Subject: Take-out robot for 80 to 200 t presses

Hello,

We supply handling equipment to builders of injection moulding presses, who bolt it to their machines and sell the two together. We need a traversing take-out robot that picks the moulding and its runner in the same mould opening and drops them apart beside the press. We expect 300 a year and can pay about 4,500 euros each.

It stands on the fixed platen, on four M16 threads 210 mm across the press by 100 mm along it. Their middle is 88 mm behind the platen's mould face. It must stay within 2.2 m across the press, 1.5 m along it and 1.7 m above the platen, and under 220 kg.

Both picks must reach 500 mm below the platen's top. Drawn up, nothing may hang lower than 80 mm above it. The moulding is pulled 130 mm off its mould half and the runner 90 mm off the other, then both go at least 1,150 mm sideways. Release points along that travel are changed from the pendant; everything else may be set by hand at a mould change. The moulding leaves the mould upright and is laid down flat.

Moulding and suction frame weigh 3 kg, with their centre up to 100 mm in front of the mounting face; the frame has four M6 screws on 50 × 40 mm. Runners weigh up to 0.5 kg, on sprues of about 5 mm. The mould may wait 3 s for us, every 15 s, round the clock.

There is 220 V single-phase, 600 W, and air at 0.5 to 0.8 MPa in 10 mm tube. Signals follow Euromap 12. On an emergency stop or loss of air, raised arms must stay up and held parts must not drop.

You are a sheet-metal and machining shop, so please keep to four special tools at most, and no press tools.

Regards

---

## What the press asks for

Raised, the picks sit about 130 mm above the platen, so 500 mm below it means at least 630 mm of lift. A press cycle of 15 s is 5,760 cycles a day, so every slide runs on ball rails. Only the sideways travel needs free positions. Lifts, kicks and wrist just go from end to end.

## One servo, air for the rest

| Question | Chosen | Set aside |
|---|---|---|
| Drives | Servo sideways, cylinders elsewhere | All servo: four more motors and drives for two lifts and two kicks, against a 4,500 euro price. All air: release points fixed by stops |
| Arms | Single stage, 1,022 mm profile | Telescopic: lower, but needs a second guide; the single stage tops out at 1,496 mm, inside 1.7 m |
| Servo's place | Hung off the beam's end | On the carriage: 2.9 kg more to start and stop, and its cables must flex in the drag chain |
| Traverse beam | Steel tube 180 × 100 × 5 | Same section in aluminium: a third of the stiffness, and a die |

The kick beam reaches out over the mould from the carriage. Both arms share its two rails, the product arm outside and the runner arm inside, and they kick apart.

## Carrying a load that hangs off one side

With the carriage at the far end, its 53 kg and the beam's estimated 69 kg tip the robot about the foot's edge with about 1 kN m. The two far M16 screws, 243 mm from that edge, hold it with about 2 kN each. Hard braking adds under 2.5 kN, against a proof load of 152 kN.

The carriage hangs 640 mm beyond the last beam screws. There 520 N bends the tube 520 × 640³ / (3 × 210,000 × 4.67 × 10⁶) = 0.05 mm.

Across the beam, kick beam and arms make about 200 N m. On a 124 mm rail gauge that is 1.6 kN on the two size 20 blocks of a rail, plus 0.13 kN of weight on each block. The hardest braking, worked out below, swings the same overhang sideways and adds about 0.9 kN a block. That makes about 1.8 kN, where such blocks are rated above 10 kN; their life has to be worked out from the maker's figure. The rails lie against shoulders on seats that are ground after welding.

## Moving and stopping 53 kg

A 400 W servo gives 1.27 N m. Through a 10:1 reducer at 90 % and a pulley of 31.8 mm pitch radius, that is 359 N at the belt, and 1,077 N at peak. At 3,000 rpm the carriage runs at 1 m/s.

- **Stopping:** past each end lie 3 mm to the limit switch, 25 mm to brake and 15 mm of rubber buffer. Braking from 1 m/s in 25 mm is 20 m/s², or 1,060 N, and 1,130 N with 3.5 kg of parts aboard. That is just over the servo's 1,077 N, and friction in the drive makes up the rest. The buffer takes 50 J against the loaded carriage's 28 J.
- **Reducer:** peak torque is 1,130 N × 0.0318 m = 36 N m, against 46 allowed.
- **Belt:** both strands are set to 1,080 N. Their 2,160 N on the reducer shaft compares with 2,400 N allowed. The AT10 belt itself takes 2,450 N, against at most 1,080 + 1,130 = 2,210 N in one strand.

## Reaching down and staying up

Both lifts have 700 mm of stroke. The tool plate's middle then goes 567 mm below the platen and the jaws 571 mm.

The product arm with rail, wrist and full load weighs about 9 kg, or 90 N. Its 25 mm cylinder with a 10 mm rod pulls 0.49 × 412 mm² = 202 N. The lighter runner arm has a 20 mm cylinder that pulls 129 N.

At 1.2 m/s, the 9 kg bring 6.5 J to the lower stop, and cylinder and weight add 330 N × 50 mm = 16.5 J. The M20 absorber there takes 60 J. The upper M14 stops the arm in 12 mm, at 60 m/s²: suction and jaws must be worked out for that, or its stroke lengthened.

At 0.22 MPa the raised product arm would start to sink. Under 0.35 MPa a spring therefore pushes an 8 mm lock rod under each raised arm. Pilot checks at the lift valves hold an arm that is caught lower down.

The kicks use 25 and 20 mm cylinders of 150 and 100 mm stroke. Their mounts slide in T-slots behind the beam, which sets the pick positions.

## Turning the moulding, gripping the runner

With its centre 100 mm in front of the plate, the load lies 130 mm from the pivot: 29.4 N × 0.13 m = 3.8 N m with the plate upright. A 32 mm cylinder pushes 394 N on a 12 mm lever, which gives 4.7 N m. Lifting at full pull asks for 3.8 × 202 / 90 = 8.5 N m. The lower stop asks for more, as the load always comes down upright: taking up 6.5 J in 50 mm adds 130 N to the arm's 90 N, so 3.8 × 220 / 90 = 9.3 N m if the absorber brakes evenly. A heavier 50 mm cylinder must therefore replace the 32 mm one: 962 N × 12 mm = 11.5 N m. Its screws stand 46.5 mm apart and the wrist body is only 45 mm deep, so body, adapter and rod end have to be worked out with it. The cylinder works through a pair of short links, so the wrist needs no rotary actuator. Padded screws set both ends of the 90° swing.

Turned flat with the arm up, the load's centre would hang 5 mm below the platen's top. The controller therefore turns the wrist only beside the press, once the arm's lowering time is over, and lets the arm rise only when the upright switch is on again. The two turns take about 1.4 s, outside the mould. On the way down, an edge 130 mm in front of the pivot and 75 mm below it dips 20 mm lower than it ends. Whatever takes the moulding must stand that much lower, and the moulding drops the rest.

One 20 mm cylinder shuts both toothed jaws through a cross pin. Its switch is on only in the last 0.5 mm, when the jaws shut on nothing, so a 5 mm sprue reads as gripped.

## Making 300 a year

| Pieces | Material | Process |
|---|---|---|
| Pedestal | S235 | Laser-cut plate, welded, top faced |
| Traverse beam | S235 tube | Sawn, seats welded on, milled and ground |
| Hood, box, covers, guards | DC01 | Laser-cut, bent, coated |
| Carriage plate, bulkhead, slides, yokes, lugs, wrist body, gripper head | 6061-T6 | Milled; slides anodised black |
| Kick beam, arms | 6063-T6 | Extruded, sawn, machined |
| Idler fork, drive plate, gripper pusher | S235 | Milled, zinc plated |
| Jaws | C45 | Milled, nickel plated |
| Kick beam's end cap | ABS | Injection moulded |

The special tools are two extrusion dies and one small mould. The dies pay because rail pads, T-slots and tube channels come with the section. Sheet parts need bends a brake can reach, and milled parts need corner radii that suit a cutter. Rails, cylinders, absorbers, valves, reducer, servo and most electrics are bought.

## Cables, tubes and stops

The control box hangs behind the pedestal. One drag chain feeds the carriage, one the product slide and one each arm; a 28 mm conduit arches to the runner slide. Tubes then run down inside the hollow arms.

A stop cuts the servo's mains and the valve coils' 24 V. Lift, kick and wrist valves spring to their closed middle, so those axes halt. Gripper and vacuum valves stay as they were, so parts are kept as long as there is air.

## Building and servicing

Pedestal, beam, rails and belt drive come first, then carriage and kick beam, slides and arms with their chains, wrist and gripper, and last valves, box, the other chains and covers. The belt's ends sit in a grip that unbolts from above. Bleed buttons empty the held cylinders before service.

## Check against the brief

| Target | Verdict |
|---|---|
| 2.2 × 1.5 × 1.7 m | Met: 1.95 × 1.30 × 1.50 m |
| Under 220 kg | 190 kg estimated; to be weighed |
| Platen and frame screws | Met: M16 on 210 × 100, 88 mm behind the mould face, M6 on 50 × 40 mm |
| 500 mm below platen | Met: 567 and 571 mm |
| 80 mm clear when raised | Bare tool plate: 97 mm, met as long as the 50 mm wrist cylinder lowers the pivot by no more than 17 mm. Load upright: to be checked for each mould, as the plate's middle is only 132 mm up. Mouldings over 52 mm below it, or runners over 48 mm below the jaws' vee, miss and need a taller pedestal, with longer lifts too if it grows by over 67 mm; the buyer must name the largest. Load laid flat: never raised, as its centre lies 130 mm below a pivot 125 mm up; the wrist turns only with the arm lowered beside the press |
| Pull-off 130 and 90 mm | Met: 150 and 100 mm |
| 1,150 mm sideways, free release points | Met: 1,300 mm, servo |
| Upright to flat | Met: 90° |
| 3 kg at 100 mm | Met at rest, missed in a lift at full pull and at the lower stop until the 50 mm wrist cylinder is in; lifting, lowering and swinging with full load to be tested |
| 0.5 kg runner, 5 mm sprue | To be tested |
| 3 s in the mould | To be tested: 2.1 s at full speed, without ramps or the build-up of suction |
| 15 s cycle, round the clock | To be tested: the moves add up to 9.1 s. Life of rails, cylinders and absorbers to be worked out for 2.1 million cycles a year |
| 220 V, 600 W | To be tested: 400 W servo and under 60 W at 24 V, before losses; a torque limit, for driving but not for braking, must cut the servo's 1,200 W peaks |
| Air supply | 10 mm inlet and 0.8 MPa: met, with a 10 bar unit. Forces are worked at 0.49 MPa, so a supply of just 0.5 MPa, less losses, is to be tested |
| Euromap 12 | 32-pole plug: met. Full pin wiring: not in the model yet, to be drawn up and tried on a press |
| Arms and parts held on stop or air loss | Arms: held by design, to be tested. Parts: kept on a stop; missed on air loss, when suction and grip fade |
| Four special tools | Met: two dies and a mould, no press tools |
| 4,500 euros | Not costed; served by one servo, stock tube, sheet and few tools |

Two thin margins stay open. A loaded end stop asks slightly more than the servo's peak and counts on friction, with the buffer behind it. Top speed must drop to 0.9 m/s, which asks 915 N, and the switch's delay be allowed for. The reducer shaft has 10 % in hand at rest, but hard braking on the way out brings it to about 2,350 N at the far end and up to about 3,000 N nearer home: its maker must allow such peaks, or a stronger one is needed. Kicks have no encoder, only end switches.

Three dangers must go. There is no air reserve for suction and grip, so parts can drop when the supply fails. A check valve and a tank, vented for service, must feed these alone until the parts are released; its size is to be worked out. The press's stop signals have one channel, as Euromap 12 has, so one stuck contact can keep the robot live with the gate open. Stop and gate each need a second contact, on an extra plug, and a two-channel safety relay with two contactors in series. The pendant's stop button needs a third contact, as its second already stops the press. And the arms come down where people can stand, so that place needs a fence with a switched gate; who supplies it is to be asked of the buyer.

Not yet in the model that follows:

- Needed before release: air tank, second stop channel, full pin wiring, wrist cylinder, confirmed reducer, speed and torque limits, fence.

design.py (build123d, millimetres) builds the pieces and their assembly, and ends with product, the parts list, where each made piece names the folder of its shop programs. Its other words: bodies: what moves as one, the first standing still; joins: how the copies of a body hold; joints: a tree, each at 0 in the pose drawn; stops: copies that meet at the end of a range; loops: pins that close a linkage; couples: gears, screws, belts and cables; followers: pushed along until they touch; cables: drawn only; order: each copy with the way it comes from, and how far; show: about six seconds of the product at work; stands: false if it is held, hung or bolted down; mounted: what a wall, door or bench holds; slings: cloth or cord fast to two bodies; edge: stands at a table's edge; part_of: the larger machine; carries: the load of its use; yearly: how many are made in a year; spec: the ratings, loads, sizes and flows of such a product; drives: what moves each axis; tools: tool points with their payload; unit: two parts of one bought reducer or screw. Part 1 of 5:

FILE: design.py
"""Traverse take-out robot for injection moulding: one servo axis and two pneumatic arms.

X runs along the traverse beam, the kick beam points to -Y, and the foot stands on the press platen at z = 0.
As drawn the carriage is at home, both arms are raised and locked, the tool plate is upright and the jaws are shut.
"""
import math
from contextlib import contextmanager

from build123d import *


X, Y, Z = Vector(1, 0, 0), Vector(0, 1, 0), Vector(0, 0, 1)

# ---- Threads and sheet
PITCH = {3: 0.5, 4: 0.7, 5: 0.8, 6: 1, 8: 1.25, 10: 1.5, 12: 1, 14: 1.5, 20: 1.5, 22: 1.5, 32: 1.5}
CLEAR = {3: 3.4, 4: 4.5, 5: 5.5, 6: 6.6, 8: 9, 10: 11, 16: 17.5}
COUNTERBORE = {4: (8, 4.5), 5: (9.5, 5.5), 6: (11, 6.5), 8: (14.5, 8.5)}  # diameter, depth
CAP_HEAD = {3: (5.5, 2.5), 4: (7, 3), 5: (8.5, 4), 6: (10, 5), 8: (13, 6), 10: (16, 8), 16: (24, 14)}  # ISO 4762: head, key
BUTTON_HEAD = {3: (5.7, 1.65, 2), 4: (7.6, 2.2, 2.5), 5: (9.5, 2.75, 3)}  # ISO 7380: head, height, key
NUT = {3: (5.5, 2.4), 4: (7, 3.2), 5: (8, 4.7), 8: (13, 4), 10: (16, 5), 12: (17, 4), 14: (19, 6), 20: (26, 6), 22: (27, 5), 32: (38, 7)}  # flats, height
G18, G18_PITCH, G14, G14_PITCH = 9.73, 0.907, 13.16, 1.337  # G1/8 and G1/4 air ports
STUD_L = {5: 4, G18: 6, G14: 8}  # of air fittings
PRESS = {d: d - 0.02 for d in (5, 6, 8)}  # reamed seats of pins
BUSH_SEAT, BUSH_OVER = {6: 8, 8: 10}, 0.03  # by shaft: the H7 seat of a thin bush, which is sold oversize
ROD_PITCH = 1.25  # ISO 6432 rod ends, M8 and M10
SKIN, SHEET, BRACKET = 1.5, 2, 4  # covers; box ends and light plates; brackets and what is tapped. Inside bend radius = thickness

# ---- Pedestal
FOOT = (276, 176, 20)
FOOT_BOLTS = (210, 100)  # 4 x M16 into the platen
COLUMN = (264, 166)
SIDE_T, WEB_T, WEB_R = 8, 6, 8
WEB_X, TIP_WEB_X = 72, 565  # outer faces of the recessed webs
KNEE_Z, TIP_X, TIP_Z = 180, 622, 283  # the sloping underside
SOFFIT_INSET = 7
TOP_Z, TOP_T, TOP_X = 338, 12, (-138, 628)
BEAM_BOLT_X, BEAM_BOLT_Y = (-116, -90, 582, 608), 48
PAD_X, PAD_W, PAD_T = {"drive": (-240, -160), "idler": (1420, 1565)}, 159, 10  # welded under the beam's top wall
NUT_BAR = (30, 12)  # lies inside the beam
REGULATOR_AT, REGULATOR_HOLES, REGULATOR_HOLE_Z, REGULATOR = (-40, 215), 76, -32, (53, 53, 44)  # x, z on the rear side
AIR_MODULE, AIR_COLLAR, PRESSURE_SWITCH = 40, (17, 16), (15, 23, 42)  # shut-off and soft-start valves beside it

# ---- Traverse beam and belt drive
BEAM_X, BEAM_W, BEAM_H, BEAM_WALL, BEAM_R = (-240, 1565), 180, 100, 5, 10
BEAM_Z = TOP_Z + TOP_T
BEAM_TOP = BEAM_Z + BEAM_H
TRAVERSE = 1300
LIMIT_GAP, BRAKING, BUFFER_CRUSH = 3, 25, 15  # past each end: the limit trips; the servo stops 53 kg from 1 m/s; or else the buffer does
OVERRUN = LIMIT_GAP + BRAKING + BUFFER_CRUSH
RAIL_PITCH = 60
GUIDE = {20: dict(width=20, high=17.5, waist=14.6, hole=6, head=9.5, sink=8.5, top=30, gap=4.6, block=(77.5, 44), steel=50.5, holes=(36, 32), thread=5, deep=6),
         15: dict(width=15, high=15, waist=11, hole=4.5, head=7.5, sink=5.3, top=28, gap=4.3, block=(61.4, 34), steel=39.4, holes=(26, 26), thread=4, deep=5)}
RAIL_L, RAIL_X, RAIL_Y = 1680, 600, 62  # length, middle, half gauge
SEAT, SEAT_SHOULDER = (25, 6), 2.5  # the rails are pushed inward against the shoulders
SEAT_L = RAIL_L / 2  # two bars a side, one for each set-up of the beam on the mill
RAIL_Z = BEAM_TOP + SEAT[1]
PULLEY_X, IDLER_X, BELT_Z = -272, 1478, 474
TEETH, TOOTH_PITCH, GEARING = 20, 10, 10  # AT10 belt, 200 mm a turn
PITCH_R = TEETH * TOOTH_PITCH / (2 * math.pi)
BELT_W, BELT_BACK, BELT_TOOTH = 16, 2, (7.3, 5, 2.5)  # tooth: root, tip, height
PULLEY_D, PULLEY_FLANGE, PULLEY_W, PULLEY_FACE = 61.8, 68, 22, 18
SHAFT_D, OUTPUT_D, KEY = 14, 16, (5, 20)  # motor, reducer
DRIVE_PLATE_X, DRIVE_PLATE_W, DRIVE_PLATE_T = (-36, 112), 76, 10  # from the pulley's axis
DRIVE_BOLTS = [(x, y) for x in (57, 97) for y in (-18, 18)]
REDUCER_L, REDUCER_PILOT, REDUCER_PCD, REDUCER_JOURNAL = 115, 50, 70, 25  # 60 mm planetary reducer, square flange
MOTOR, MOTOR_L, ENCODER_L, MOTOR_FLANGE, MOTOR_PILOT, MOTOR_PCD = 60, 102, 33, 8, 50, 70  # 60 mm servo flange
BEARING = (12, 28, 8)  # 6001
IDLER_D, IDLER_FLANGE, IDLER_BORE = 56.7, 66, 24
IDLER_SEAT, AXLE_D, SPACER, SPACER_BORE = BEARING[1] - 0.02, BEARING[0] - 0.02, (16, 3), 12.2
FORK_X, FORK_W, FORK_H, FORK_GAP, FORK_BACK = (-16, 50), 28, 46, (10, 38.2), 12  # from the idler's axis
FORK_TONGUE, FORK_BOLT_X, TAKE_UP, TENSION_STUD = -68, -42, 14, 60  # 3 of the take-up stretch the belt to its 1080 N
AXLE_HEAD = (16, 2)
IDLER_POST, IDLER_POST_X, IDLER_POST_BOLTS = (12, 84, 43), 1552, 44
IDLER_COVER_L, IDLER_COVER_H, IDLER_COVER_SCREWS = 98, 50, (10, 34)
BUFFER, BUFFER_OUT, BUFFER_Z = (40, 32, 20), 22, 428  # across, long, stud; behind the beam
BUFFER_POST, BUFFER_FOOT, BUFFER_BOLTS = (20, 42, 40), (70, 10), [(x, z) for x in (36, 60) for z in (-8, 8)]
STRIKER_X, STRIKER, STRIKER_BOLTS, STRIKER_BOLT_Y = -55, (60, 38), 40, 106  # hangs from the carriage between the buffers
FLAG, FLAG_HOLES, FLAG_FEET = (40, 16, 16), 70, 92  # limit plates
ZONE_FROM, STRIP_Y, STRIP_SCREW_Y, STRIP_SCREWS = 600, (-7, 7, 27), 20, (-330, 0, 330)  # the arms may go down from this travel on
NOSE_X, NOSE_LEG, NOSE_PLAY, NOSE_SCREWS = 1520, 65, 1.5, [(x, y) for x in (10, 35) for y in (-64, 64)]
GUARD_X, GUARD_Z, GUARD_FLAP = (-312, -219), (205, 502), 66
GUARD_SCREW_X, GUARD_SCREW_Z = -227, (378, 415)
GUARD_PLAY = 5  # a notch in the rear wall clears the carriage plate to the end of its overrun
GUARD_SLOT, GUARD_SLOTS, GUARD_SLOT_PITCH, GUARD_SLOT_Z = (56, 3), 14, 9, 285
TRAY_X, TRAY_W, TRAY_Z, TRAY_LIPS = (760, 1515), 132, 354, (52, 26)
TRAY_SCREW_X, TRAY_SCREW_Z = (790, 1020, 1255, 1485), 394

# ---- Cable chains: width, height, link pitch, bend radius
CHAIN = {"traverse": (70, 35, 36, 70), "kick": (50, 28, 28, 85), "arm": (40, 24, 24, 60)}
CHAIN_WALL, CHAIN_FLOOR, CHAIN_SCREWS = 1.6, 4, (10, 26)
CHAIN_Y, CHAIN_FIXED_X, CHAIN_LOOP_X, CHAIN_MOVING = 181, 800, 890, (100, 558)
CHAIN_CROWN_Z, CHAIN_SAG = 519, [(500, 505, 1500), (190, 558, 300)]  # the upper run sags: x, z, radius
KICK_CHAIN_X, KICK_CHAIN_FIXED_Y, KICK_CHAIN_LOOP_Y = -200, -100, -712
ARM_CHAIN_Z = (735, 1424, 1390)  # fixed end, centre of the loop, moving end

# ---- Control box, from its front lower corner at the pedestal
BOX_AT, BOX = Vector(145, 115, 130), (460, 220, 215)
BOX_FLANGE, BOX_SCREW_X, BOX_SCREW_Z, LID_LIP = 22, 14, (30, 185), 14
HANGER, HANGER_Z, HANGER_FLANGE = (190, 50), 287, 40
HANGER_BOLTS, HANGER_SCREWS = [(26, 14), (26, 38)], [(50, 36), (100, 40)]
VENT, VENTS, VENT_PITCH, VENT_AT = (70, 4), 10, 10, (385, 110)
PANEL_X, PANEL_Z, PANEL_GAP = (32, 430), (12, 204), 12
PANEL_STUDS = [(x, z) for x in (42, 420) for z in (22, 194)]
FAN_AT, FAN, FAN_T, FAN_HOLES = (100, 70), 80, 25, 71.5
GLAND_AT = {"motor": (50, 135), "encoder": (85, 135), "carriage": (190, 183), "air": (30, 75)}
PENDANT_AT, MAINS_AT = (170, 70), (122, 65)
ISOLATOR_AT, ISOLATOR, ISOLATOR_HOLES, ISOLATOR_POLES, ISOLATOR_SHAFT = (178, 28), (44, 36, 45), 34, (20, 20), 6
PRESS_PLUG_AT, PRESS_PLUG, PRESS_PLUG_CUT, PRESS_PLUG_HOLES = (42, 98), (56, 102, 26), (42, 74), (42, 92)  # Euromap 12, 32 poles
DRIVE_AT, DRIVE, DRIVE_HOLES = (90, 108), (45, 150, 140), 164
SUPPLY_AT, SUPPLY, SUPPLY_HOLES = (172, 128), (97, 129, 30), (77, 105)
CONTROLLER_AT, CONTROLLER, CONTROLLER_HOLES = (284, 165), (92, 64, 34), 102
RELAY_BOARD_AT, BOARD, BOARD_HOLES, STANDOFF = (282, 62), (100, 80, 1.6), (90, 70), 10
DIN_AT, DIN_L, DIN_HOLES = (384, 100), 88, 60  # TH35 rail, EN 60715
BREAKER, CONTACTOR = (36, 80, 66), (45, 58, 58)
SAFETY_AT, SAFETY_RELAY, SAFETY_RAIL_L, SAFETY_HOLES = (391, 166), (22.5, 90, 95), 44, 34  # on an upright rail of its own
EARTH_AT, EARTH_BAR, EARTH_HOLES, EARTH_PITCH = (180, 30), (72, 10, 8), 62, 10
EARTH_WAYS = {name: (k - 2) * EARTH_PITCH for k, name in enumerate(("box", "supply", "mains", "drive", "lid"))}  # a screw for each conductor
BOX_EARTH_AT, LID_EARTH_AT, FRAME_EARTH_AT = (40, 20), (300, 60), Vector(110, COLUMN[1] / 2, 150)  # masked from the coat
RELAY_SOCKETS = {"supply": (-41, 19), "control": (-41, -6), "press": (4, 31), "stop": (-26, -32), "air": (-10, -32), "carriage": (7, -32), "safety": (27, -32)}
KICK_SWITCHES = [f"{arm} kick switch {end}" for arm in ("Product", "Runner") for end in (0, 1)]
SENSOR_ROWS = {33: KICK_SWITCHES, 14: ["runner up", "gripper", "vacuum", "outside"], -5: ["product up", "wrist upright", "wrist flat", "home", "limit"]}
INTERLOCKS = ("product up", "runner up", "outside")  # these switches also work relays of their own
VALVE_SOCKETS = {"bus": (38, 0), "lamp": (20, -33), "valves": (-14, -33), **{name: (14 * k - 32, y) for y, row in SENSOR_ROWS.items() for k, name in enumerate(row)}}
PLUG_H, DRIVE_PLUGS = 10, {"mains": (-10, -45), "control": (10, -45), "motor": (10, 0), "encoder": (-10, 45)}
CONTROLLER_PLUGS = {"carriage": (-30, -18), "pendant": (0, -18), "supply": (30, -18), "drive": (-30, 18), "relays": (0, 18), "stop": (30, 18)}
SUPPLY_TERMINALS = [(9.5 * k, SUPPLY[1] / 2 - 8, SUPPLY[2] - 13) for k in range(-3, 4)]

# ---- Carriage and hood
CARRIAGE_X, CARRIAGE_Y, CARRIAGE_T = (-195, 145), (-84, 120), 20
CARRIAGE_Z = RAIL_Z + GUIDE[20]["top"]
DECK_Z = CARRIAGE_Z + CARRIAGE_T
CARRIAGE_NOTCH = (112, 96)  # from x, wide: it passes round the idler cover
BLOCK_X = (-158, 55)
CLAMP_X, CLAMP, GRIP_T, GRIP_TEETH = -27, (164, 6, 33), 18, 16  # belt clamp: eight teeth of each end
CLAMP_BOLTS, CLAMP_BOLT_Y, CLAMP_SCREWS, CLAMP_SCREW_Z = (-70, -40, -10), 10.5, (-69, -23, 23, 69), -26  # from the grip's origin
BULKHEAD_X, BULKHEAD_T, BULKHEAD_H, BULKHEAD_BOLT_Y = -135, 16, 225, (-48, -16, 16, 48, 104)
HOOD_Y, HOOD_RIDGE_X, HOOD_EAVE_Z, HOOD_SKIRT, HOOD_PLAY = (CARRIAGE_Y[0], 230.5), 45, 625, 10, 0.5
HOOD_NOTCH, HOOD_TOP_SCREWS, HOOD_SCREW = (78, 78), (-10, 190), (-57, 564)
GABLE_SCREW = (129, -6)  # x, and z from the deck: the gable's open slot drops over it
HOOD_BRACKET, HOOD_BRACKET_BOLTS = (52, 34, 68), (43, 18)
LAMP_Y, LAMP_HOLE, SWITCH_AT, SWITCH = 25, 22.3, (-5, 591), 30
BUZZER_Y, BUZZER, BUZZER_HOLES = 108, (18, 14), 30  # behind two screw heads in the slope
LINE_WINDOW = ((-30, 104), (651, 677))  # y, z: tubes and cables to the kick beam
CONDUIT_AT, CONDUIT_D, CONDUIT_HOLE, CONDUIT_ELBOW, CONDUIT_TOP = (-58, 702), 28, 32.5, (43, 55, 30), 1020
ISLAND_Y, ISLAND, ISLAND_HOLES, VALVES, VALVE_PITCH, VALVE = 12, (60, 180, 25), (40, 166), 9, 17, (60, 16, 27)
VALVE_PORTS, VALVE_COLLAR = 20, 10  # coil 0 makes port 0 live; coil 1, or the lock valve's spring, port 1
CHECK_L, BRANCH = 22, (11, 24)  # pilot check block; pitch and height of the locks' Y fitting
VALVE_KINDS = {"runner lift": "Centre valve", "gripper": "Valve", "product lift": "Centre valve", "locks": "Lock valve", "wrist": "Centre valve",
               "tool": "Valve", "vacuum": "Valve", "product kick": "Centre valve", "runner kick": "Centre valve"}
VALVE_STATIONS = list(VALVE_KINDS)
COILS = [(name, port) for name, kind in VALVE_KINDS.items() for port in range(1 if kind == "Lock valve" else 2)]
EJECTOR_AT, EJECTOR, EJECTOR_HOLES, EJECTOR_PORTS = (-75, 45), (20, 70, 22), 56, (-14, 0, 14)
IO_BOARD_AT = (165, 640)  # y, z on the bulkhead
SENSOR_AT, SENSOR_L, SENSOR_GAP = {"home": (-98, -2), "limit": (-70, -2), "outside": (92, 17)}, 70, 2
CHAIN_BRACKET_X, CHAIN_BRACKET_Y, CHAIN_BRACKET_BOLTS = (90, 140), (90, 122, 218), [(102, 101), (128, 101)]

# ---- Kick beam
KICK_W, KICK_H, KICK_Y, KICK_WALL, KICK_PAD = 60, 140, (-917, 84), 5, 12
KICK_Z = DECK_Z + KICK_H / 2
KICK_BACK = BULKHEAD_X - KICK_W
KICK_RAIL_L, KICK_RAIL_Y, KICK_GAUGE = 800, -495, 92
KICK_SEAT = (21, 1.5)  # milled; each rail lies on its seat's lower edge
KICK_RAIL_X = BULKHEAD_X - KICK_SEAT[1]
KICK_BOLT_Y, KICK_DOWELS = (-64, 0, 64), [(-32, KICK_GAUGE / 2), (32, -KICK_GAUGE / 2)]
DOWEL_SLOT = (10, 8.05)  # upright in the bulkhead, since the carriage plate sets the beam's height
T_SLOT = (6.2, 3, 11, 9.2)  # slot 6: opening, lip, chamber, depth
KICK_LANE, KICK_CYLINDER_OUT, KICK_ABSORBER_OUT = 28, 30, 58  # behind the beam
MOUNT, MOUNT_FOOT, MOUNT_BOLTS = (70, 16, 34), (10, 58), (30, 49)
LUG_T, LUG_Z, LUG_FOOT, LUG_BOLT_Z = 16, (477, 503), (30, 20), (467, 493)  # foot: long, and how much deeper
KICK_TRAY_X, KICK_TRAY_Y, KICK_TRAY_LIP, KICK_TRAY_SCREWS = (-234, -150), (-878, -92), 22, [(-160, y) for y in (-120, -370, -620, -870)]
CAP_WALL, CAP_PLAY, CAP_LAP, CAP_SCREW, CAP_DRAFT = 2.5, 0.5, 20, 12, math.tan(math.radians(1.2))
CAP_H = KICK_H + 2 * (CAP_WALL + CAP_PLAY)
CAP_OUTLINE = [(-36, CAP_H / 2), (-62, 32), (-46, -CAP_H / 2)]  # y, z from the cap's mouth

# ---- Slides and arms. u runs along +X from the arm's axis, v toward the arm's lift cylinder
SLIDE_T, SLIDE_V, SLIDE_Z, TAIL_Z = 16, (-18, 67), (456, 690), 406
KICK_BLOCK_V, LIFT_BLOCK_Z = 24.5, (488, 576)
ARM, ARM_Z, ARM_CAVITY = (56, 30), (346, 1368), ((-18, 15), 22)
SLIDE_U = -ARM[0] / 2 - GUIDE[15]["top"]  # the slide plate's front face
ARM_X = KICK_RAIL_X + GUIDE[20]["top"] + SLIDE_T - SLIDE_U
ARM_RAIL_L = 920
ARM_WINDOW, ARM_WINDOW_Z = (18, 52), 380
ARMS = {"product": dict(y=-582, side=-1, bore=25, kick=150, lift=700, cylinder=725, lug=0, screwed_up=50),
        "runner": dict(y=-368, side=1, bore=20, kick=100, lift=700, cylinder=710, lug=43, screwed_up=0)}  # screwed_up: how the down absorber is set
ROUND = {25: dict(tube=26.5, cap=30, cap_l=17, dead=65, nose=22, rod=10, free=28, thread=22),  # ISO 6432, nose M22 x 1.5
         20: dict(tube=21.3, cap=27, cap_l=16, dead=60, nose=20, rod=8, free=24, thread=20)}
JOINT_D, JOINT_L, JOINT_STUD, JOINT_REACH = 20, 28, 23, 64  # floating joint; reach from the cylinder's shoulder
YOKE_Z, YOKE_T, YOKE_U, YOKE_V, YOKE_FINGER = 494, 16, 64, 19, (33, -15)
YOKE_FLANGE, YOKE_BOLT_V, YOKE_BOLT_DROP = (11, 22), (28, 58), 23  # the flange hangs under the yoke's root
LIFT_V, DOWN_ABSORBER_U, UP_ABSORBER_AT, UP_SENSOR_AT = 50, 49, (-36, 43), (50, 37)
ABSORBER = {14: dict(body=67, stroke=12, cap=(12, 10), rod=4), 20: dict(body=190, stroke=50, cap=(18, 15), rod=8)}
COVER_SCREW_U, COVER_SCREW_V, COVER_TOP_SCREW_Z, COVER_RETURN, RUNNER_COVER_V = -20, 22, 672, (40, -20), 14
ROD_BRACKET_U, ROD_BRACKET_V, ROD_BRACKET_T, ROD_BRACKET_NOSE, ARM_PORTS = (-53, 56), 62, 16, (-33, -12), (44, 20)
ROD_BRACKET_Z = YOKE_Z + YOKE_T - JOINT_REACH - ROD_BRACKET_T
LOCK, LOCK_L, LOCK_HOLES, LOCK_ROD, LOCK_STROKE, LOCK_Z = 29, 45, 18, 8, 10, 424.5  # the rod passes 1.5 under the raised arm's rod bracket
STOP, STOP_LUG, STOP_SCREWS, STOP_Z, STOP_SETTING = (9.5, 30, 40), (32, 12), (7, 21), 1150, (-300, 175)
SET_DEPTH = {arm: sizes["lift"] - sizes["screwed_up"] - STOP_SETTING[1] for arm, sizes in ARMS.items()}  # the lifts' strokes as they are set
STOP_NUT = (5, 10, 28)
SHELF_W, SHELF_BOLTS, SHELF_U = 44, 24, -194  # behind the arm chains
HEAD_U, HEAD_H, HEAD_T, HEAD_WINDOW = 22, 62, 3, (26, 20)  # chain bracket on top of the arm
TIE_Z = {"product": (765, 930, 1085, 1230), "runner": (750, 905, 1060, 1205)}
TOOL_FLANGE, TOOL_FLANGE_BOLTS = (8, 38), [(v, z) for v in (-8, 8) for z in (14, 30)]

# ---- Wrist, from the arm's lower end
ADAPTER_T = 12
FLIP, FLIP_L, FLIP_HOLES, FLIP_STROKE, FLIP_ROD, FLIP_PORT = 47, 69, 32.5, 25, (12, 7), 8.2  # ISO 21287, 32 x 25
FLIP_SWITCHES = {"wrist upright": (-6, -46.5), "wrist flat": (6, -22.5)}  # y of the groove; z of the piston's middle at that end
WRIST_W, WRIST_Y, WRIST_L, WRIST_FLANGE, WRIST_POCKET, WRIST_WALL, WRIST_MOUTH = 52, (-23.5, 21.5), 150.5, 16, 36, 6, 40
FLIP_SPARE = 0.5  # stroke left at each end, so that the tool plate presses on its stop screws
CRANK = FLIP_STROKE / 2 - FLIP_SPARE  # the crank pin swings 45 degrees each way
ROD_EYE, LINK_L, LINK_T, EYE_W = 30, 90, 5, 12
LINK_W = 6  # the shank passes the knuckle's boss when the plate is upright
EYE_Z = -ADAPTER_T - FLIP_L - FLIP_ROD[1] - FLIP_STROKE + FLIP_SPARE - ROD_EYE
PIVOT = Vector(0, -CRANK, EYE_Z - LINK_L + CRANK)
KNUCKLE_W, KNUCKLE_FACE, KNUCKLE_H, KNUCKLE_BOSS, KNUCKLE_SCREWS = 33.8, 22, 34, 8, (20, 22)
TOOL_PLATE, TOOL_PLATE_UP, TOOL_HOLES = (72, 70, 8), 7, (50, 40)
WRIST_STOP_X, WRIST_STOP_ARM, STOP_SCREW = 22, (36, 23), (8, 6, 14)  # screw: its pad across, head with pad, shank
KEEPER, KEEPER_SCREWS = ((-10, 33), (-10, 26)), [(12, 0), (22, 18)]  # y, z from the pivot
UNION_Z, UNION, UNION_OUT = -112, (14, 32, 34), 20

# ---- Runner gripper, from the arm's lower end
HOLDER, GRIP_STROKE, GRIP_LOCK = (32, 26), 10, 10  # set screws lock the cylinder's threads, this far from its shoulders
GRIP_HEAD, GRIP_SLOT, GRIP_SLOT_Z = (40, 30, 92), 14.4, 21
GRIP_CORE = 41  # the thread's core hole runs on this deep, so that the pusher's lock nut clears it at any angle over the whole stroke
GRIP_SWITCH = 41.5  # behind the shoulder: on only in the last 0.5 before the jaws shut empty; a 5 mm sprue holds the piston 1.2 away
GRIP_Z = -HOLDER[1] - ROUND[20]["dead"] - GRIP_STROKE
JAW_X, JAW_Z, JAW_T, JAW_FORK_T, JAW_HUB, JAW_PIN, JAW_BORE = 12, -178, 14, 4.4, 6, 5, 5.07
JAW_CAM = 18  # the cross pin stands this far above the pivots: 50 N a jaw on an 8 mm sprue
JAW_CREST, JAW_PAD = -12.2, (-31, -48)  # the two jaws' teeth mesh
JAW_VEE_Z, JAW_VEE_W, JAW_VEE_SLOPE = -39.5, 6, math.tan(math.radians(30))  # a 120 degree vee along the sprue
JAW_TOOTH = 2  # pitch of the teeth across the sprue
JAW_FLANK = math.sqrt(1 - JAW_VEE_SLOPE ** 2)  # their slope in the vee, where a 90 degree point runs downhill
JAW_TOOTH_H, JAW_GROOVES = JAW_FLANK * JAW_TOOTH / 2, [(k + 0.25) * JAW_TOOTH for k in range(-4, 4)]
PUSHER, PUSHER_Z, PUSHER_BLADE = (14, 14, 22), GRIP_Z - 30, (10, 4.8)


# ======================================================================== Features that many pieces share

def span(size, middle=0):
    return middle - size / 2, middle + size / 2


def grid(a, b, centre=(0, 0)):
    return [(p, q) for p in span(a, centre[0]) for q in span(b, centre[1])]


def bolt_circle(d):
    return grid(d / math.sqrt(2), d / math.sqrt(2))


def rail_holes(length, middle=0):
    count = int((length - 14) // RAIL_PITCH) + 1
    return [middle + (k - (count - 1) / 2) * RAIL_PITCH for k in range(count)]


def at(point, way=Z, x=None):
    """A place at point whose z axis is way."""
    return Location(Plane(origin=Vector(point), z_dir=way, x_dir=x or (Y if abs(way.X) > 0.5 else X)))


def block(x, y, z, mode=Mode.ADD):
    with Locations((min(x), min(y), min(z))):
        Box(abs(x[1] - x[0]), abs(y[1] - y[0]), abs(z[1] - z[0]), align=Align.MIN, mode=mode)


def boss(points, way, d, length, mode=Mode.ADD):
    with Locations(*[at(p, way) for p in points]):
        Cylinder(d / 2, length, align=(Align.CENTER, Align.CENTER, Align.MIN), mode=mode)


def disc(d, z0, z1, mode=Mode.ADD):
    boss([(0, 0, min(z0, z1))], Z, d, abs(z1 - z0), mode)


def drill(points, way, d, depth):
    boss(points, way, d, depth, Mode.SUBTRACT)


def tap(points, way, size, depth):
    """Blind threads; the core hole runs three pitches deeper."""
    drill(points, way, size, depth)
    drill(points, way, round(size - PITCH[size], 1), depth + 3 * PITCH[size])


def counterbore(points, way, size, depth):
    drill(points, way, CLEAR[size], depth)
    drill(points, way, *COUNTERBORE[size])


def hexagon(flats, z0, z1, mode=Mode.ADD):
    with BuildSketch(Plane.XY.offset(z0)) as outline:
        RegularPolygon(flats / 2, 6, major_radius=False)
    extrude(outline.sketch, amount=z1 - z0, mode=mode)


def outline(*corners):
    """A polygon; a third number rounds that corner."""
    points = [c[:2] for c in corners]
    clockwise = sum(a[0] * b[1] - a[1] * b[0] for a, b in zip(points, points[1:] + points[:1])) < 0
    with BuildSketch() as shape:
        Polygon(*(points[::-1] if clockwise else points), align=None)
        for x, y, radius in [c for c in corners if len(c) > 2]:
            fillet(shape.vertices().sort_by_distance((x, y, 0))[0], radius)
    return shape.sketch


def folded(t, *points, radius=None):
    """The section of a bent sheet: points trace one face, and the metal lies to the left of them."""
    r = radius or t
    face = [Vector(p) for p in points]
    lefts = [Z.cross(b - a).normalized() for a, b in zip(face, face[1:])]
    near, far = [points[0]], [tuple(face[0] + lefts[0] * t)[:2]]
    for corner, before, after in zip(face[1:], lefts, lefts[1:]):
        across, turns_left = corner + (before + after) * (t / (1 + before.dot(after))), before.cross(after).Z > 0
        near.append((corner.X, corner.Y, r + t if turns_left else r))
        far.append((across.X, across.Y, r if turns_left else r + t))
    return outline(*near, points[-1], tuple(face[-1] + lefts[-1] * t)[:2], *far[::-1])


def prism(sketch, axis, between, mode=Mode.ADD):
    """Extrudes a sketch of (y, z) along X, of (x, z) along Y, or of (x, y) along Z."""
    low, high = sorted(between)
    plane = Plane.YZ.offset(low) if axis is X else Plane.XZ.offset(-low) if axis is Y else Plane.XY.offset(low)
    extrude(plane * sketch, amount=high - low, dir=axis, mode=mode)


def rounded(x, y, radius):
    return outline((x[0], y[0], radius), (x[1], y[0], radius), (x[1], y[1], radius), (x[0], y[1], radius))


def slots(centres, length, width, rotation=0):
    with BuildSketch() as shape:
        with Locations(*centres):
            SlotOverall(length, width, rotation=rotation)
    return shape.sketch


def t_slot(face, inward, middle):
    opening, lip, chamber, depth = T_SLOT
    half = [(face, opening / 2), (face + inward * lip, opening / 2), (face + inward * lip, chamber / 2), (face + inward * depth, chamber / 2)]
    return outline(*[(a, middle + b) for a, b in half], *[(a, middle - b) for a, b in half[::-1]])


# ======================================================================== Pedestal: MIG welded from laser-cut plate

INSIDE_W = COLUMN[1] - 2 * SIDE_T
HANGER_ENDS = ((BOX_AT.X, 1), (BOX_AT.X + BOX[0], -1))  # the box's end faces, and the way to its middle


def make_foot():
    with BuildPart() as foot:
        prism(rounded(span(FOOT[0]), span(FOOT[1]), 4), Z, (0, FOOT[2]))
        drill(grid(*FOOT_BOLTS), Z, CLEAR[16], FOOT[2])
    return foot.part


def make_pedestal_front():
    left, right = span(COLUMN[0])
    with BuildPart() as side:
        prism(outline((left, FOOT[2]), (right, FOOT[2]), (right, KNEE_Z, 6), (TIP_X, TIP_Z, 3), (TIP_X, TOP_Z), (left, TOP_Z)), Y, (0, SIDE_T))
    return side.part


def make_pedestal_back():
    with BuildPart() as side:
        add(make_pedestal_front())
        drill([(x + way * a, 0, HANGER_Z + z) for x, way in HANGER_ENDS for a, z in HANGER_BOLTS], Y, 6, SIDE_T)
        drill([(x, 0, REGULATOR_AT[1] + REGULATOR_HOLE_Z) for x in span(REGULATOR_HOLES, REGULATOR_AT[0])] + [(FRAME_EARTH_AT.X, 0, FRAME_EARTH_AT.Z)], Y, 5, SIDE_T)
    return side.part


def make_pedestal_web():
    with BuildPart() as web:
        block((0, WEB_T), span(INSIDE_W), (0, TOP_Z - FOOT[2]))
        drill([(0, 0, 5 * WEB_T)], X, 2 * WEB_T, WEB_T)  # vent
    return web.part


def make_pedestal_soffit():
    slope = (TIP_Z - KNEE_Z) / (TIP_X - COLUMN[0] / 2)
    knee, tip = [(x, KNEE_Z + SOFFIT_INSET + slope * (x - COLUMN[0] / 2)) for x in (WEB_X, TIP_WEB_X)]
    with BuildPart() as soffit:
        prism(folded(WEB_T, (WEB_X, FOOT[2]), knee, tip, (TIP_WEB_X, TOP_Z), radius=WEB_R), Y, span(INSIDE_W))
    return soffit.part


def make_pedestal_top(thick=TOP_T):
    with BuildPart() as top:
        prism(rounded(TOP_X, span(FOOT[1]), 4), Z, (0, thick))
        drill([(x, y) for x in BEAM_BOLT_X for y in span(2 * BEAM_BOLT_Y)], Z, CLEAR[10], thick)
    return top.part


# ======================================================================== Traverse beam and belt drive

ENDS = ((0, -1), (TRAVERSE, 1))  # travel, and the way out
BUFFER_POSTS = [(STRIKER_X + travel + out * (STRIKER[0] / 2 + LIMIT_GAP + BRAKING + BUFFER[1]), out) for travel, out in ENDS]
BUFFER_THREADS = [Vector(face + out * x, BEAM_W / 2, BUFFER_Z + z) for face, out in BUFFER_POSTS for x, z in BUFFER_BOLTS]
# The home switch stands over the first limit plate for the first 25 of the travel, while the arms are over the mould.
FLAG_AT = [(SENSOR_AT["limit"][0] + travel + out * (LIMIT_GAP + FLAG[0] / 2), SENSOR_AT["limit"][1]) for travel, out in ENDS]
STRIP_L = TRAVERSE + OVERRUN - ZONE_FROM
STRIP_AT = Vector(SENSOR_AT["outside"]) + X * (ZONE_FROM + STRIP_L / 2)
FLAG_THREADS = [(x, y) for middle, y in FLAG_AT for x in span(FLAG_HOLES, middle)] + [(STRIP_AT.X + x, STRIP_AT.Y + STRIP_SCREW_Y) for x in STRIP_SCREWS]
PAD_THREADS = [(PULLEY_X + x, y, 8) for x, y in DRIVE_BOLTS] + [(IDLER_X + FORK_BOLT_X, 0, 8)] + [(IDLER_POST_X, y, 6) for y in span(IDLER_POST_BOLTS)]
RAIL_THREADS = [(x, y, 5) for x in rail_holes(RAIL_L, RAIL_X) for y in span(2 * RAIL_Y)]


def make_traverse_beam():
    """Origin on the top face, over the middle of the foot."""
    with BuildPart() as beam:
        prism(rounded(span(BEAM_W), (-BEAM_H, 0), BEAM_R), X, BEAM_X)
        prism(rounded(span(BEAM_W - 2 * BEAM_WALL), (BEAM_WALL - BEAM_H, -BEAM_WALL), BEAM_R - BEAM_WALL), X, BEAM_X, Mode.SUBTRACT)
        for x, y, size in PAD_THREADS:
            drill([(x, y)], -Z, CLEAR[size], BEAM_WALL)
        drill([(x, y) for x, y, _ in RAIL_THREADS], -Z, 5, BEAM_WALL)  # tapped in line with the rail seats
        drill(FLAG_THREADS, -Z, 4, BEAM_WALL)
        drill([p - Z * BEAM_TOP for p in BUFFER_THREADS], -Y, 6, BEAM_WALL)
        drill([(NOSE_X + x, y) for x, y in NOSE_SCREWS], -Z, 4, BEAM_WALL)
        drill([(x, y, -BEAM_H) for x in BEAM_BOLT_X for y in span(2 * BEAM_BOLT_Y)], Z, CLEAR[10], BEAM_WALL)
        drill([(GUARD_SCREW_X, -BEAM_W / 2, z - BEAM_TOP) for z in GUARD_SCREW_Z], Y, 5, BEAM_W)
        drill([(x, BEAM_W / 2, TRAY_SCREW_Z - BEAM_TOP) for x in TRAY_SCREW_X], -Y, 5, BEAM_WALL)
    return beam.part


def make_rail_seat():
    with BuildPart() as seat:
        block(span(SEAT_L), span(SEAT[0]), (0, SEAT[1]))
        block(span(SEAT_L), (-SEAT[0] / 2, -GUIDE[20]["width"] / 2), (0, SEAT[1] + SEAT_SHOULDER))
        drill([(x, 0) for x in rail_holes(SEAT_L)], Z, 5, SEAT[1])  # size 20 rail: M5 at 60
    return seat.part


def beam_pad(end):
    with BuildPart() as pad:
        block(PAD_X[end], span(PAD_W), (-PAD_T, 0))
        for x, y, size in PAD_THREADS + RAIL_THREADS:
            if PAD_X[end][0] < x < PAD_X[end][1]:
                drill([(x, y)], -Z, size, PAD_T)
    return pad.part


def make_drive_pad():
    return beam_pad("drive")


def make_idler_pad():
    return beam_pad("idler")


def make_nut_bar():
    with BuildPart() as bar:
        block(TOP_X, span(NUT_BAR[0]), (0, NUT_BAR[1]))
        drill([(x, 0) for x in BEAM_BOLT_X], Z, 10, NUT_BAR[1])
    return bar.part


def make_drive_plate():
    with BuildPart() as plate:
        prism(rounded(DRIVE_PLATE_X, span(DRIVE_PLATE_W), 6), Z, (0, DRIVE_PLATE_T))
        drill([(0, 0)], Z, REDUCER_PILOT, DRIVE_PLATE_T)
        counterbore([(x, y, DRIVE_PLATE_T) for x, y in bolt_circle(REDUCER_PCD)], -Z, 5, DRIVE_PLATE_T)
        drill(DRIVE_BOLTS, Z, CLEAR[8], DRIVE_PLATE_T)
    return plate.part


def make_idler():
    flange = (PULLEY_W - PULLEY_FACE) / 2
    with BuildPart() as idler:
        disc(IDLER_D, 0, PULLEY_W)
        boss([(0, 0, 0), (0, 0, PULLEY_W - flange)], Z, IDLER_FLANGE, flange)
        disc(IDLER_BORE, 0, PULLEY_W, Mode.SUBTRACT)
        drill([(0, 0, 0), (0, 0, PULLEY_W - BEARING[2])], Z, IDLER_SEAT, BEARING[2])  # 6001 seats, N7
        chamfer([edge for end in (0, -1) for edge in idler.edges().group_by(Axis.Z)[end]], 0.5)
    return idler.part


def make_idler_axle():
    with BuildPart() as axle:
        disc(AXLE_D, 1 - FORK_H, 0)
        disc(AXLE_HEAD[0], 0, AXLE_HEAD[1])
        chamfer([edge for end in (0, -1) for edge in axle.edges().group_by(Axis.Z)[end]], 0.5)
    return axle.part


def make_idler_spacer():
    with BuildPart() as spacer:
        disc(SPACER[0], 0, SPACER[1])
        disc(SPACER_BORE, 0, SPACER[1], Mode.SUBTRACT)
    return spacer.part


def idler_fork_body():
    (front, back), (low, high) = FORK_X, FORK_GAP
    throat = back - FORK_BACK
    with BuildPart() as fork:
        prism(outline((FORK_TONGUE, 0), (back, 0), (back, FORK_H, 3), (front, FORK_H), (front, high), (throat, high, 4.5), (throat, low, 4.5), (FORK_TONGUE, low)), Y, span(FORK_W))
        drill([(0, 0)], Z, BEARING[0], FORK_H)
        drill([(back, 0, BELT_Z - BEAM_TOP)], -X, 8, FORK_BACK)
        drill([(front, 0, (high + FORK_H) / 2)], X, 4, -front)  # set screw on the axle
    return fork.part


def make_idler_fork():
    """The tension stud is locked in its back and moves with it; a screw through the slot then clamps it to the beam."""
    with BuildPart() as fork:
        add(idler_fork_body())
        prism(slots([(FORK_BOLT_X - TAKE_UP / 2, 0)], TAKE_UP + CLEAR[8], CLEAR[8]), Z, (0, FORK_GAP[0]), Mode.SUBTRACT)
    return fork.part


def make_idler_post():
    thick, wide, high = IDLER_POST
    with BuildPart() as post:
        block(span(thick), span(wide), (0, high))
        drill([(0, y) for y in span(IDLER_POST_BOLTS)], Z, CLEAR[6], high)
        drill([(-thick / 2, 0, BELT_Z - BEAM_TOP)], X, CLEAR[8], thick)
        for way in (Y, -Y):
            tap([way * (-wide / 2) + Z * z for z in IDLER_COVER_SCREWS], way, 4, 9)
    return post.part


def make_idler_cover():
    half, end = IDLER_POST[1] / 2, IDLER_POST[0] / 2
    with BuildPart() as cover:
        prism(folded(SKIN, (-half, 0), (-half, IDLER_COVER_H), (half, IDLER_COVER_H), (half, 0)), X, (end - IDLER_COVER_L, end))
        drill([(0, -half - SKIN, z) for z in IDLER_COVER_SCREWS], Y, CLEAR[4], 2 * (half + SKIN))
    return cover.part


def make_buffer_post():
    """Origin on the beam's rear wall, in the face that carries the buffer; the foot runs to +x."""
    (thick, reach, high), (long, foot) = BUFFER_POST, BUFFER_FOOT
    with BuildPart() as post:
        prism(outline((0, 0), (long, 0), (long, foot, 2), (thick, foot, 8.5), (thick, reach, 2), (0, reach)), Z, span(high))
        drill([(x, 0, z) for x, z in BUFFER_BOLTS], Y, CLEAR[6], foot)
        drill([(0, BUFFER_OUT)], X, 8, thick)
    return post.part


def make_zone_strip():
    """Lies under the outside switch wherever the arms are clear of the press."""
    near, riser, far = STRIP_Y
    with BuildPart() as strip:
        prism(folded(SHEET, (near, FLAG[2] - SHEET), (riser - SHEET, FLAG[2] - SHEET), (riser - SHEET, 0), (far, 0)), X, span(STRIP_L))
        prism(slots([(x, STRIP_SCREW_Y) for x in STRIP_SCREWS], 12, CLEAR[4]), Z, (0, SHEET), Mode.SUBTRACT)
    return strip.part


def make_sensor_plate():
    """A bridge, so that the switch sees it at 2 mm and the beam at 18."""
    half = [(FLAG_FEET / 2, 0), (FLAG[0] / 2, 0), (FLAG[0] / 2, FLAG[2] - SHEET)]
    with BuildPart() as plate:
        prism(folded(SHEET, *[(-x, z) for x, z in half], *half[::-1]), Y, span(FLAG[1]))
        prism(slots([(x, 0) for x in span(FLAG_HOLES)], 12, CLEAR[4]), Z, (0, SHEET), Mode.SUBTRACT)
    return plate.part


def make_nose_band():
    """Origin in the middle of the seam. It lies on the beam's top and has its play below and beside."""
    reach = (BEAM_H + NOSE_PLAY) / 2 + SKIN
    with BuildPart() as band:
        with BuildSketch(Plane.XZ):
            SlotCenterToCenter(2 * NOSE_LEG, 2 * reach)
            SlotCenterToCenter(2 * NOSE_LEG, BEAM_H + NOSE_PLAY, mode=Mode.SUBTRACT)
            split(bisect_by=Plane.YZ)
        extrude(amount=(BEAM_W + NOSE_PLAY) / 2, both=True)
        block((0, IDLER_POST_X + IDLER_POST[0] / 2 + 1 - NOSE_X), span(IDLER_POST[1] + 2 * SKIN + 2), (0, reach), Mode.SUBTRACT)
        drill(NOSE_SCREWS, Z, CLEAR[4], reach)
    return band.part


def make_nose_cheek():
    with BuildPart() as cheek:
        with BuildSketch(Plane.XZ):
            SlotCenterToCenter(2 * NOSE_LEG, BEAM_H + NOSE_PLAY + 2 * SKIN)
            split(bisect_by=Plane.YZ)
        extrude(amount=SKIN / 2, both=True)
    return cheek.part


def make_motor_guard():
    """Origin inside the end wall, at its lower edge."""
    deep, high, half = GUARD_X[1] - GUARD_X[0], GUARD_Z[1] - GUARD_Z[0], BEAM_W / 2
    vents = [(deep / 2, GUARD_SLOT_Z - GUARD_Z[0] + (k - (GUARD_SLOTS - 1) / 2) * GUARD_SLOT_PITCH) for k in range(GUARD_SLOTS)]
    notch_x, notch_z = CARRIAGE_X[0] - OVERRUN - GUARD_PLAY - GUARD_X[0], CARRIAGE_Z - GUARD_PLAY - GUARD_Z[0]
    with BuildPart() as guard:
        prism(folded(SKIN, (deep, -half), (0, -half), (0, half), (deep, half)), Z, (0, high))
        prism(folded(SKIN, (0, high / 2), (0, high + 2 * SKIN), (GUARD_FLAP, high + 2 * SKIN)), Y, span(BEAM_W - 2 * SKIN))
        prism(rounded((notch_x, 2 * deep), (notch_z, 2 * high), 3), Y, (half, half + SKIN), Mode.SUBTRACT)
        prism(slots(vents, *GUARD_SLOT), Y, span(2 * BEAM_W), Mode.SUBTRACT)
        drill([(GUARD_SCREW_X - GUARD_X[0], -BEAM_W, z - GUARD_Z[0]) for z in GUARD_SCREW_Z], Y, CLEAR[5], 2 * BEAM_W)
    return guard.part


def make_traverse_tray():
    """Origin on the tray's floor, against the beam's rear wall."""
    with BuildPart() as tray:
        prism(folded(SHEET, (0, TRAY_LIPS[0]), (0, -SHEET), (TRAY_W, -SHEET), (TRAY_W, TRAY_LIPS[1])), X, (0, TRAY_X[1] - TRAY_X[0]))
        drill([(x - TRAY_X[0], 0, TRAY_SCREW_Z - TRAY_Z) for x in TRAY_SCREW_X], Y, CLEAR[5], SHEET)
        drill([(CHAIN_FIXED_X + s - TRAY_X[0], CHAIN_Y - BEAM_W / 2) for s in CHAIN_SCREWS], -Z, CLEAR[4], SHEET)
    return tray.part


# ======================================================================== Control box

def make_left_hanger():
    """Origin where the box's end face meets the pedestal's rear side."""
    reach, high = HANGER
    with BuildPart() as hanger:
        prism(folded(BRACKET, (-BRACKET, reach), (-BRACKET, 0), (HANGER_FLANGE, 0)), Z, (0, high))
        prism(outline((BOX_AT.Y - COLUMN[1] / 2, 0), (reach, 0), (reach, high - BRACKET)), X, (-BRACKET, 0), Mode.SUBTRACT)
        drill([(x, 0, z) for x, z in HANGER_BOLTS], Y, CLEAR[6], BRACKET)
        drill([(0, y, z) for y, z in HANGER_SCREWS], -X, CLEAR[5], BRACKET)
    return hanger.part


def make_right_hanger():
    with BuildPart() as hanger:
        mirror(make_left_hanger(), about=Plane.YZ)
    return hanger.part


def make_box_chassis():
    with BuildPart() as chassis:
        prism(folded(SKIN, (0, BOX[2] - SKIN), (0, 0), (BOX[1] - SHEET, 0)), X, (0, BOX[0]))
        drill([(x, 0, z) for x, z in PANEL_STUDS], Y, 7.1, SKIN)  # self-clinching M4 standoffs
    return chassis.part


def box_end():
    back, top = BOX[1] - SKIN, BOX[2] - SKIN
    with BuildPart() as end:
        prism(folded(SHEET, (BOX_FLANGE, back), (0, back), (0, SKIN)), Z, (SKIN, top))
        block((0, BOX_FLANGE), (back - 3 * SHEET, back), (top - 2 * SHEET, top), Mode.SUBTRACT)  # clears the lid's bend
        prism(outline((SKIN, SKIN), (2 * SKIN, SKIN), (SKIN, 2 * SKIN)), X, (0, SHEET), Mode.SUBTRACT)
        drill([(BOX_SCREW_X, back, z) for z in BOX_SCREW_Z], -Y, CLEAR[4], SHEET)
        drill([(0, COLUMN[1] / 2 + y - BOX_AT.Y, HANGER_Z + z - BOX_AT.Z) for y, z in HANGER_SCREWS], X, CLEAR[5], SHEET)
    return end.part


def make_box_fan_end():
    with BuildPart() as end:
        add(box_end())
        drill([(0, y, z) for y, z in (*GLAND_AT.values(), PENDANT_AT)], X, 20.4, SHEET)
        drill([(0, y, z) for y, z in grid(FAN_HOLES, FAN_HOLES, FAN_AT)], X, CLEAR[4], SHEET)
        drill([(0, *BOX_EARTH_AT)], X, CLEAR[5], SHEET)
        drill([(0, *ISOLATOR_AT)], X, CLEAR[10], SHEET)
        drill([(0, y, ISOLATOR_AT[1]) for y in span(ISOLATOR_HOLES, ISOLATOR_AT[0])], X, CLEAR[4], SHEET)
        prism(slots([(FAN_AT[0], FAN_AT[1] + 7 * k) for k in range(-4, 5)], 58, VENT[1]), X, (0, SHEET), Mode.SUBTRACT)
    return end.part


def make_box_plug_end():
    with BuildPart() as end:
        mirror(box_end(), about=Plane.YZ)
        drill([(0, *MAINS_AT)], -X, 20.4, SHEET)
        prism(rounded(*[span(size, middle) for size, middle in zip(PRESS_PLUG_CUT, PRESS_PLUG_AT)], 1), X, (-SHEET, 0), Mode.SUBTRACT)
        drill([(0, y, z) for y, z in grid(*PRESS_PLUG_HOLES, PRESS_PLUG_AT)], -X, CLEAR[4], SHEET)
    return end.part


def make_box_lid():
    back, top = BOX[1] - SKIN, BOX[2] - SKIN
    with BuildPart() as lid:
        prism(folded(SKIN, (0, top), (back, top), (back, 0)), X, (0, BOX[0]))
        prism(folded(SKIN, (-SKIN, BOX[1] - LID_LIP), (-SKIN, back), (BOX[0] + SKIN, back), (BOX[0] + SKIN, BOX[1] - LID_LIP)), Z, (0, top - 3 * SKIN))
        drill([(LID_EARTH_AT[0], back, LID_EARTH_AT[1])], Y, CLEAR[5], SKIN)
        drill([(x, back, z) for x in (BOX_SCREW_X, BOX[0] - BOX_SCREW_X) for z in BOX_SCREW_Z], Y, CLEAR[4], SKIN)
        prism(slots([(VENT_AT[0], VENT_AT[1] + (k - (VENTS - 1) / 2) * VENT_PITCH) for k in range(VENTS)], *VENT), Y, (back, BOX[1]), Mode.SUBTRACT)
    return lid.part


PANEL_M4 = ([(DRIVE_AT[0], z) for z in span(DRIVE_HOLES, DRIVE_AT[1])] + [(x, CONTROLLER_AT[1]) for x in span(CONTROLLER_HOLES, CONTROLLER_AT[0])]
            + [(x, DIN_AT[1]) for x in span(DIN_HOLES, DIN_AT[0])] + [(SAFETY_AT[0], z) for z in span(SAFETY_HOLES, SAFETY_AT[1])])
EARTH_BOLTS = [(x, EARTH_AT[1]) for x in span(EARTH_HOLES, EARTH_AT[0])]


def make_box_panel():
    with BuildPart() as panel:
        prism(rounded(PANEL_X, PANEL_Z, 3), Y, (0, BRACKET))
        for points, d in ((PANEL_STUDS, CLEAR[4]), (PANEL_M4 + EARTH_BOLTS, 4), (grid(*SUPPLY_HOLES, SUPPLY_AT), CLEAR[3]), (grid(*BOARD_HOLES, RELAY_BOARD_AT), 3)):
            drill([(x, 0, z) for x, z in points], Y, d, BRACKET)
    return panel.part


def bare_board():
    with BuildPart() as board:
        block(span(BOARD[0]), span(BOARD[1]), (0, BOARD[2]))
        drill(grid(*BOARD_HOLES), Z, 3.2, BOARD[2])
    return board.part


def make_relay_board():
    """The stop loop, and dry contacts to the press."""
    return bare_board()


def make_valve_board():
    """Sockets for the coils, the lamp and the switches, under the hood."""
    return bare_board()


# ======================================================================== Carriage and hood

GRIP_AT = Vector(CLAMP_X, -PULLEY_D / 2, CARRIAGE_Z)  # on the land of the belt's front run
GRIP_BOLTS = [(CLAMP_X + x, GRIP_AT.Y + CLAMP_BOLT_Y) for x in CLAMP_BOLTS]
BLOCK_BOLTS = [p for x in BLOCK_X for y in span(2 * RAIL_Y) for p in grid(*GUIDE[20]["holes"], (x, y))]
HOOD_WALL_X = CARRIAGE_X[1] - SKIN
HOOD_LINE = [(BULKHEAD_X, BULKHEAD_H), (HOOD_RIDGE_X, BULKHEAD_H), (HOOD_WALL_X, HOOD_EAVE_Z - DECK_Z), (HOOD_WALL_X, 2 * HOOD_PLAY)]  # inner face, above the plate
HOOD_SLOPE = Vector(HOOD_LINE[1][1] - HOOD_LINE[2][1], 0, HOOD_WALL_X - HOOD_RIDGE_X).normalized()  # its outward normal
LAMP_AT = Vector((HOOD_RIDGE_X + HOOD_WALL_X) / 2, LAMP_Y, (HOOD_LINE[1][1] + HOOD_LINE[2][1]) / 2)
BUZZER_AT = Vector(LAMP_AT.X, BUZZER_Y, LAMP_AT.Z)
HOOD_BRACKET_AT = [(HOOD_WALL_X - HOOD_BRACKET_BOLTS[0], y) for y in span(HOOD_BRACKET_BOLTS[1], HOOD_SCREW[0])]
ISLAND_BOLTS = grid(*ISLAND_HOLES, (0, ISLAND_Y))
EJECTOR_BOLTS = [(EJECTOR_AT[0], y) for y in span(EJECTOR_HOLES, EJECTOR_AT[1])]

def make_carriage_plate():
    with BuildPart() as plate:
        prism(rounded(CARRIAGE_X, CARRIAGE_Y, 3), Z, (0, CARRIAGE_T))
        prism(rounded((CARRIAGE_NOTCH[0], 2 * CARRIAGE_X[1]), span(CARRIAGE_NOTCH[1]), 8.5), Z, (0, CARRIAGE_T), Mode.SUBTRACT)
        counterbore([(x, y, CARRIAGE_T) for x, y in BLOCK_BOLTS], -Z, 5, CARRIAGE_T)
        counterbore([(BULKHEAD_X + BULKHEAD_T / 2, y) for y in BULKHEAD_BOLT_Y], Z, 8, CARRIAGE_T)
        counterbore([(x, y, CARRIAGE_T) for x, y in GRIP_BOLTS], -Z, 6, CARRIAGE_T)
        counterbore([(x, STRIKER_BOLT_Y, CARRIAGE_T) for x in span(STRIKER_BOLTS, STRIKER_X)], -Z, 8, CARRIAGE_T)
        drill(SENSOR_AT.values(), Z, 12, CARRIAGE_T)
        tap([(x, y, CARRIAGE_T) for x, y in ISLAND_BOLTS + EJECTOR_BOLTS + HOOD_BRACKET_AT], -Z, 4, 12)
        tap([(x, y, CARRIAGE_T) for x, y in CHAIN_BRACKET_BOLTS], -Z, 5, 12)
        tap([(GABLE_SCREW[0], CARRIAGE_Y[0], CARRIAGE_T + GABLE_SCREW[1])], Y, 4, 9)
    return plate.part


GRIP_LEDGE = BELT_Z - BELT_W / 2 - CARRIAGE_Z


def belt_grip_body():
    long, _, high = CLAMP
    with BuildPart() as grip:
        block(span(long), (0, GRIP_T), (-high, 0))
        block(span(long), (-BELT_BACK, 0), (-high, GRIP_LEDGE))
        counterbore([(x, GRIP_T, CLAMP_SCREW_Z) for x in CLAMP_SCREWS], -Y, 5, GRIP_T + BELT_BACK)
        tap([(x, CLAMP_BOLT_Y) for x in CLAMP_BOLTS], -Z, 6, 14)
    return grip.part


def make_belt_grip():
    """The belt's ends go in edgewise from above, between its AT10 teeth and the clamp, and the carriage plate shuts them in.
    Unbolted from above, it slides out between the rail blocks. Origin on the belt's land, in the top face."""
    root, tip, high = BELT_TOOTH
    half = root / 2 + 0.1
    with BuildPart() as grip:
        add(belt_grip_body())
        with BuildSketch():
            with GridLocations(TOOTH_PITCH, 0, GRIP_TEETH, 1):
                add(outline((-half, 0), (half, 0), (0, 2 * half * high / (root - tip), 2.6)))
        extrude(amount=GRIP_LEDGE, mode=Mode.SUBTRACT)
    return grip.part


def make_belt_clamp():
    """Origin in the top edge of the face that backs the belt."""
    long, thick, high = CLAMP
    with BuildPart() as clamp:
        prism(rounded(span(long), (-high, -1), 2), Y, (-thick, 0))
        drill([(x, 0, CLAMP_SCREW_Z) for x in CLAMP_SCREWS], -Y, 5, thick)
    return clamp.part


def make_striker():
    """Origin under the carriage plate, over the beam's axis."""
    with BuildPart() as striker:
        block(span(STRIKER[0]), span(STRIKER[1], BEAM_W / 2 + BUFFER_OUT), (BUFFER_Z - BUFFER[0] / 2 - CARRIAGE_Z, 0))
        tap([(x, STRIKER_BOLT_Y) for x in span(STRIKER_BOLTS)], -Z, 8, 21)
    return striker.part


def make_bulkhead():
    """The upright that carries the kick beam and closes the hood. Origin on the kick beam's face, on the carriage plate."""
    with BuildPart() as wall:
        block((0, BULKHEAD_T), (HOOD_Y[0], HOOD_Y[1] - HOOD_PLAY), (0, BULKHEAD_H))
        prism(rounded(LINE_WINDOW[0], [z - DECK_Z for z in LINE_WINDOW[1]], 8.5), X, (0, BULKHEAD_T), Mode.SUBTRACT)
        drill([(0, CONDUIT_AT[0], CONDUIT_AT[1] - DECK_Z)], X, CONDUIT_HOLE, BULKHEAD_T)
        drill([(0, y, z) for y in KICK_BOLT_Y for z in span(KICK_GAUGE, KICK_H / 2)], X, CLEAR[8], BULKHEAD_T)
        prism(slots([(y, KICK_H / 2 + z) for y, z in KICK_DOWELS], *DOWEL_SLOT, 90), X, (0, BULKHEAD_T), Mode.SUBTRACT)
        tap([(BULKHEAD_T, y, z - DECK_Z) for y, z in grid(*BOARD_HOLES, IO_BOARD_AT)], -X, 3, 8)
        tap([(BULKHEAD_T / 2, y) for y in BULKHEAD_BOLT_Y], Z, 8, 21)
        tap([(BULKHEAD_T / 2, y, BULKHEAD_H) for y in HOOD_TOP_SCREWS], -Z, 4, 9)
    return wall.part


def make_hood():
    with BuildPart() as hood:
        prism(folded(SKIN, *HOOD_LINE), Y, HOOD_Y)
        prism(rounded(span(HOOD_NOTCH[0], CHAIN_Y), span(2 * HOOD_NOTCH[1]), 3), X, (HOOD_WALL_X, CARRIAGE_X[1]), Mode.SUBTRACT)
        block((HOOD_WALL_X, CARRIAGE_X[1]), span(SWITCH + 0.4, SWITCH_AT[0]), span(SWITCH + 0.4, SWITCH_AT[1] - DECK_Z), Mode.SUBTRACT)
        drill([LAMP_AT], HOOD_SLOPE, LAMP_HOLE, SKIN)
        drill([BUZZER_AT + Y * y for y in span(BUZZER_HOLES)], HOOD_SLOPE, CLEAR[3], SKIN)
        drill([(HOOD_WALL_X, HOOD_SCREW[0], HOOD_SCREW[1] - DECK_Z)], X, CLEAR[4], SKIN)
        drill([(BULKHEAD_X + BULKHEAD_T / 2, y, BULKHEAD_H) for y in HOOD_TOP_SCREWS], Z, CLEAR[4], SKIN)
    return hood.part


def make_hood_gable():
    (left, top), (ridge, _), (wall, eave), _ = HOOD_LINE
    with BuildPart() as gable:
        prism(outline((left, -HOOD_SKIRT, 2), (wall + SKIN, -HOOD_SKIRT, 2), (wall + SKIN, eave + 0.6, 2 * SKIN), (ridge + 0.7, top + SKIN, 2 * SKIN), (left, top + SKIN)), Y, (0, SKIN))
        prism(slots([(GABLE_SCREW[0], -HOOD_SKIRT)], 2 * (HOOD_SKIRT + GABLE_SCREW[1]) + CLEAR[4], CLEAR[4], 90), Y, (0, SKIN), Mode.SUBTRACT)
    return gable.part
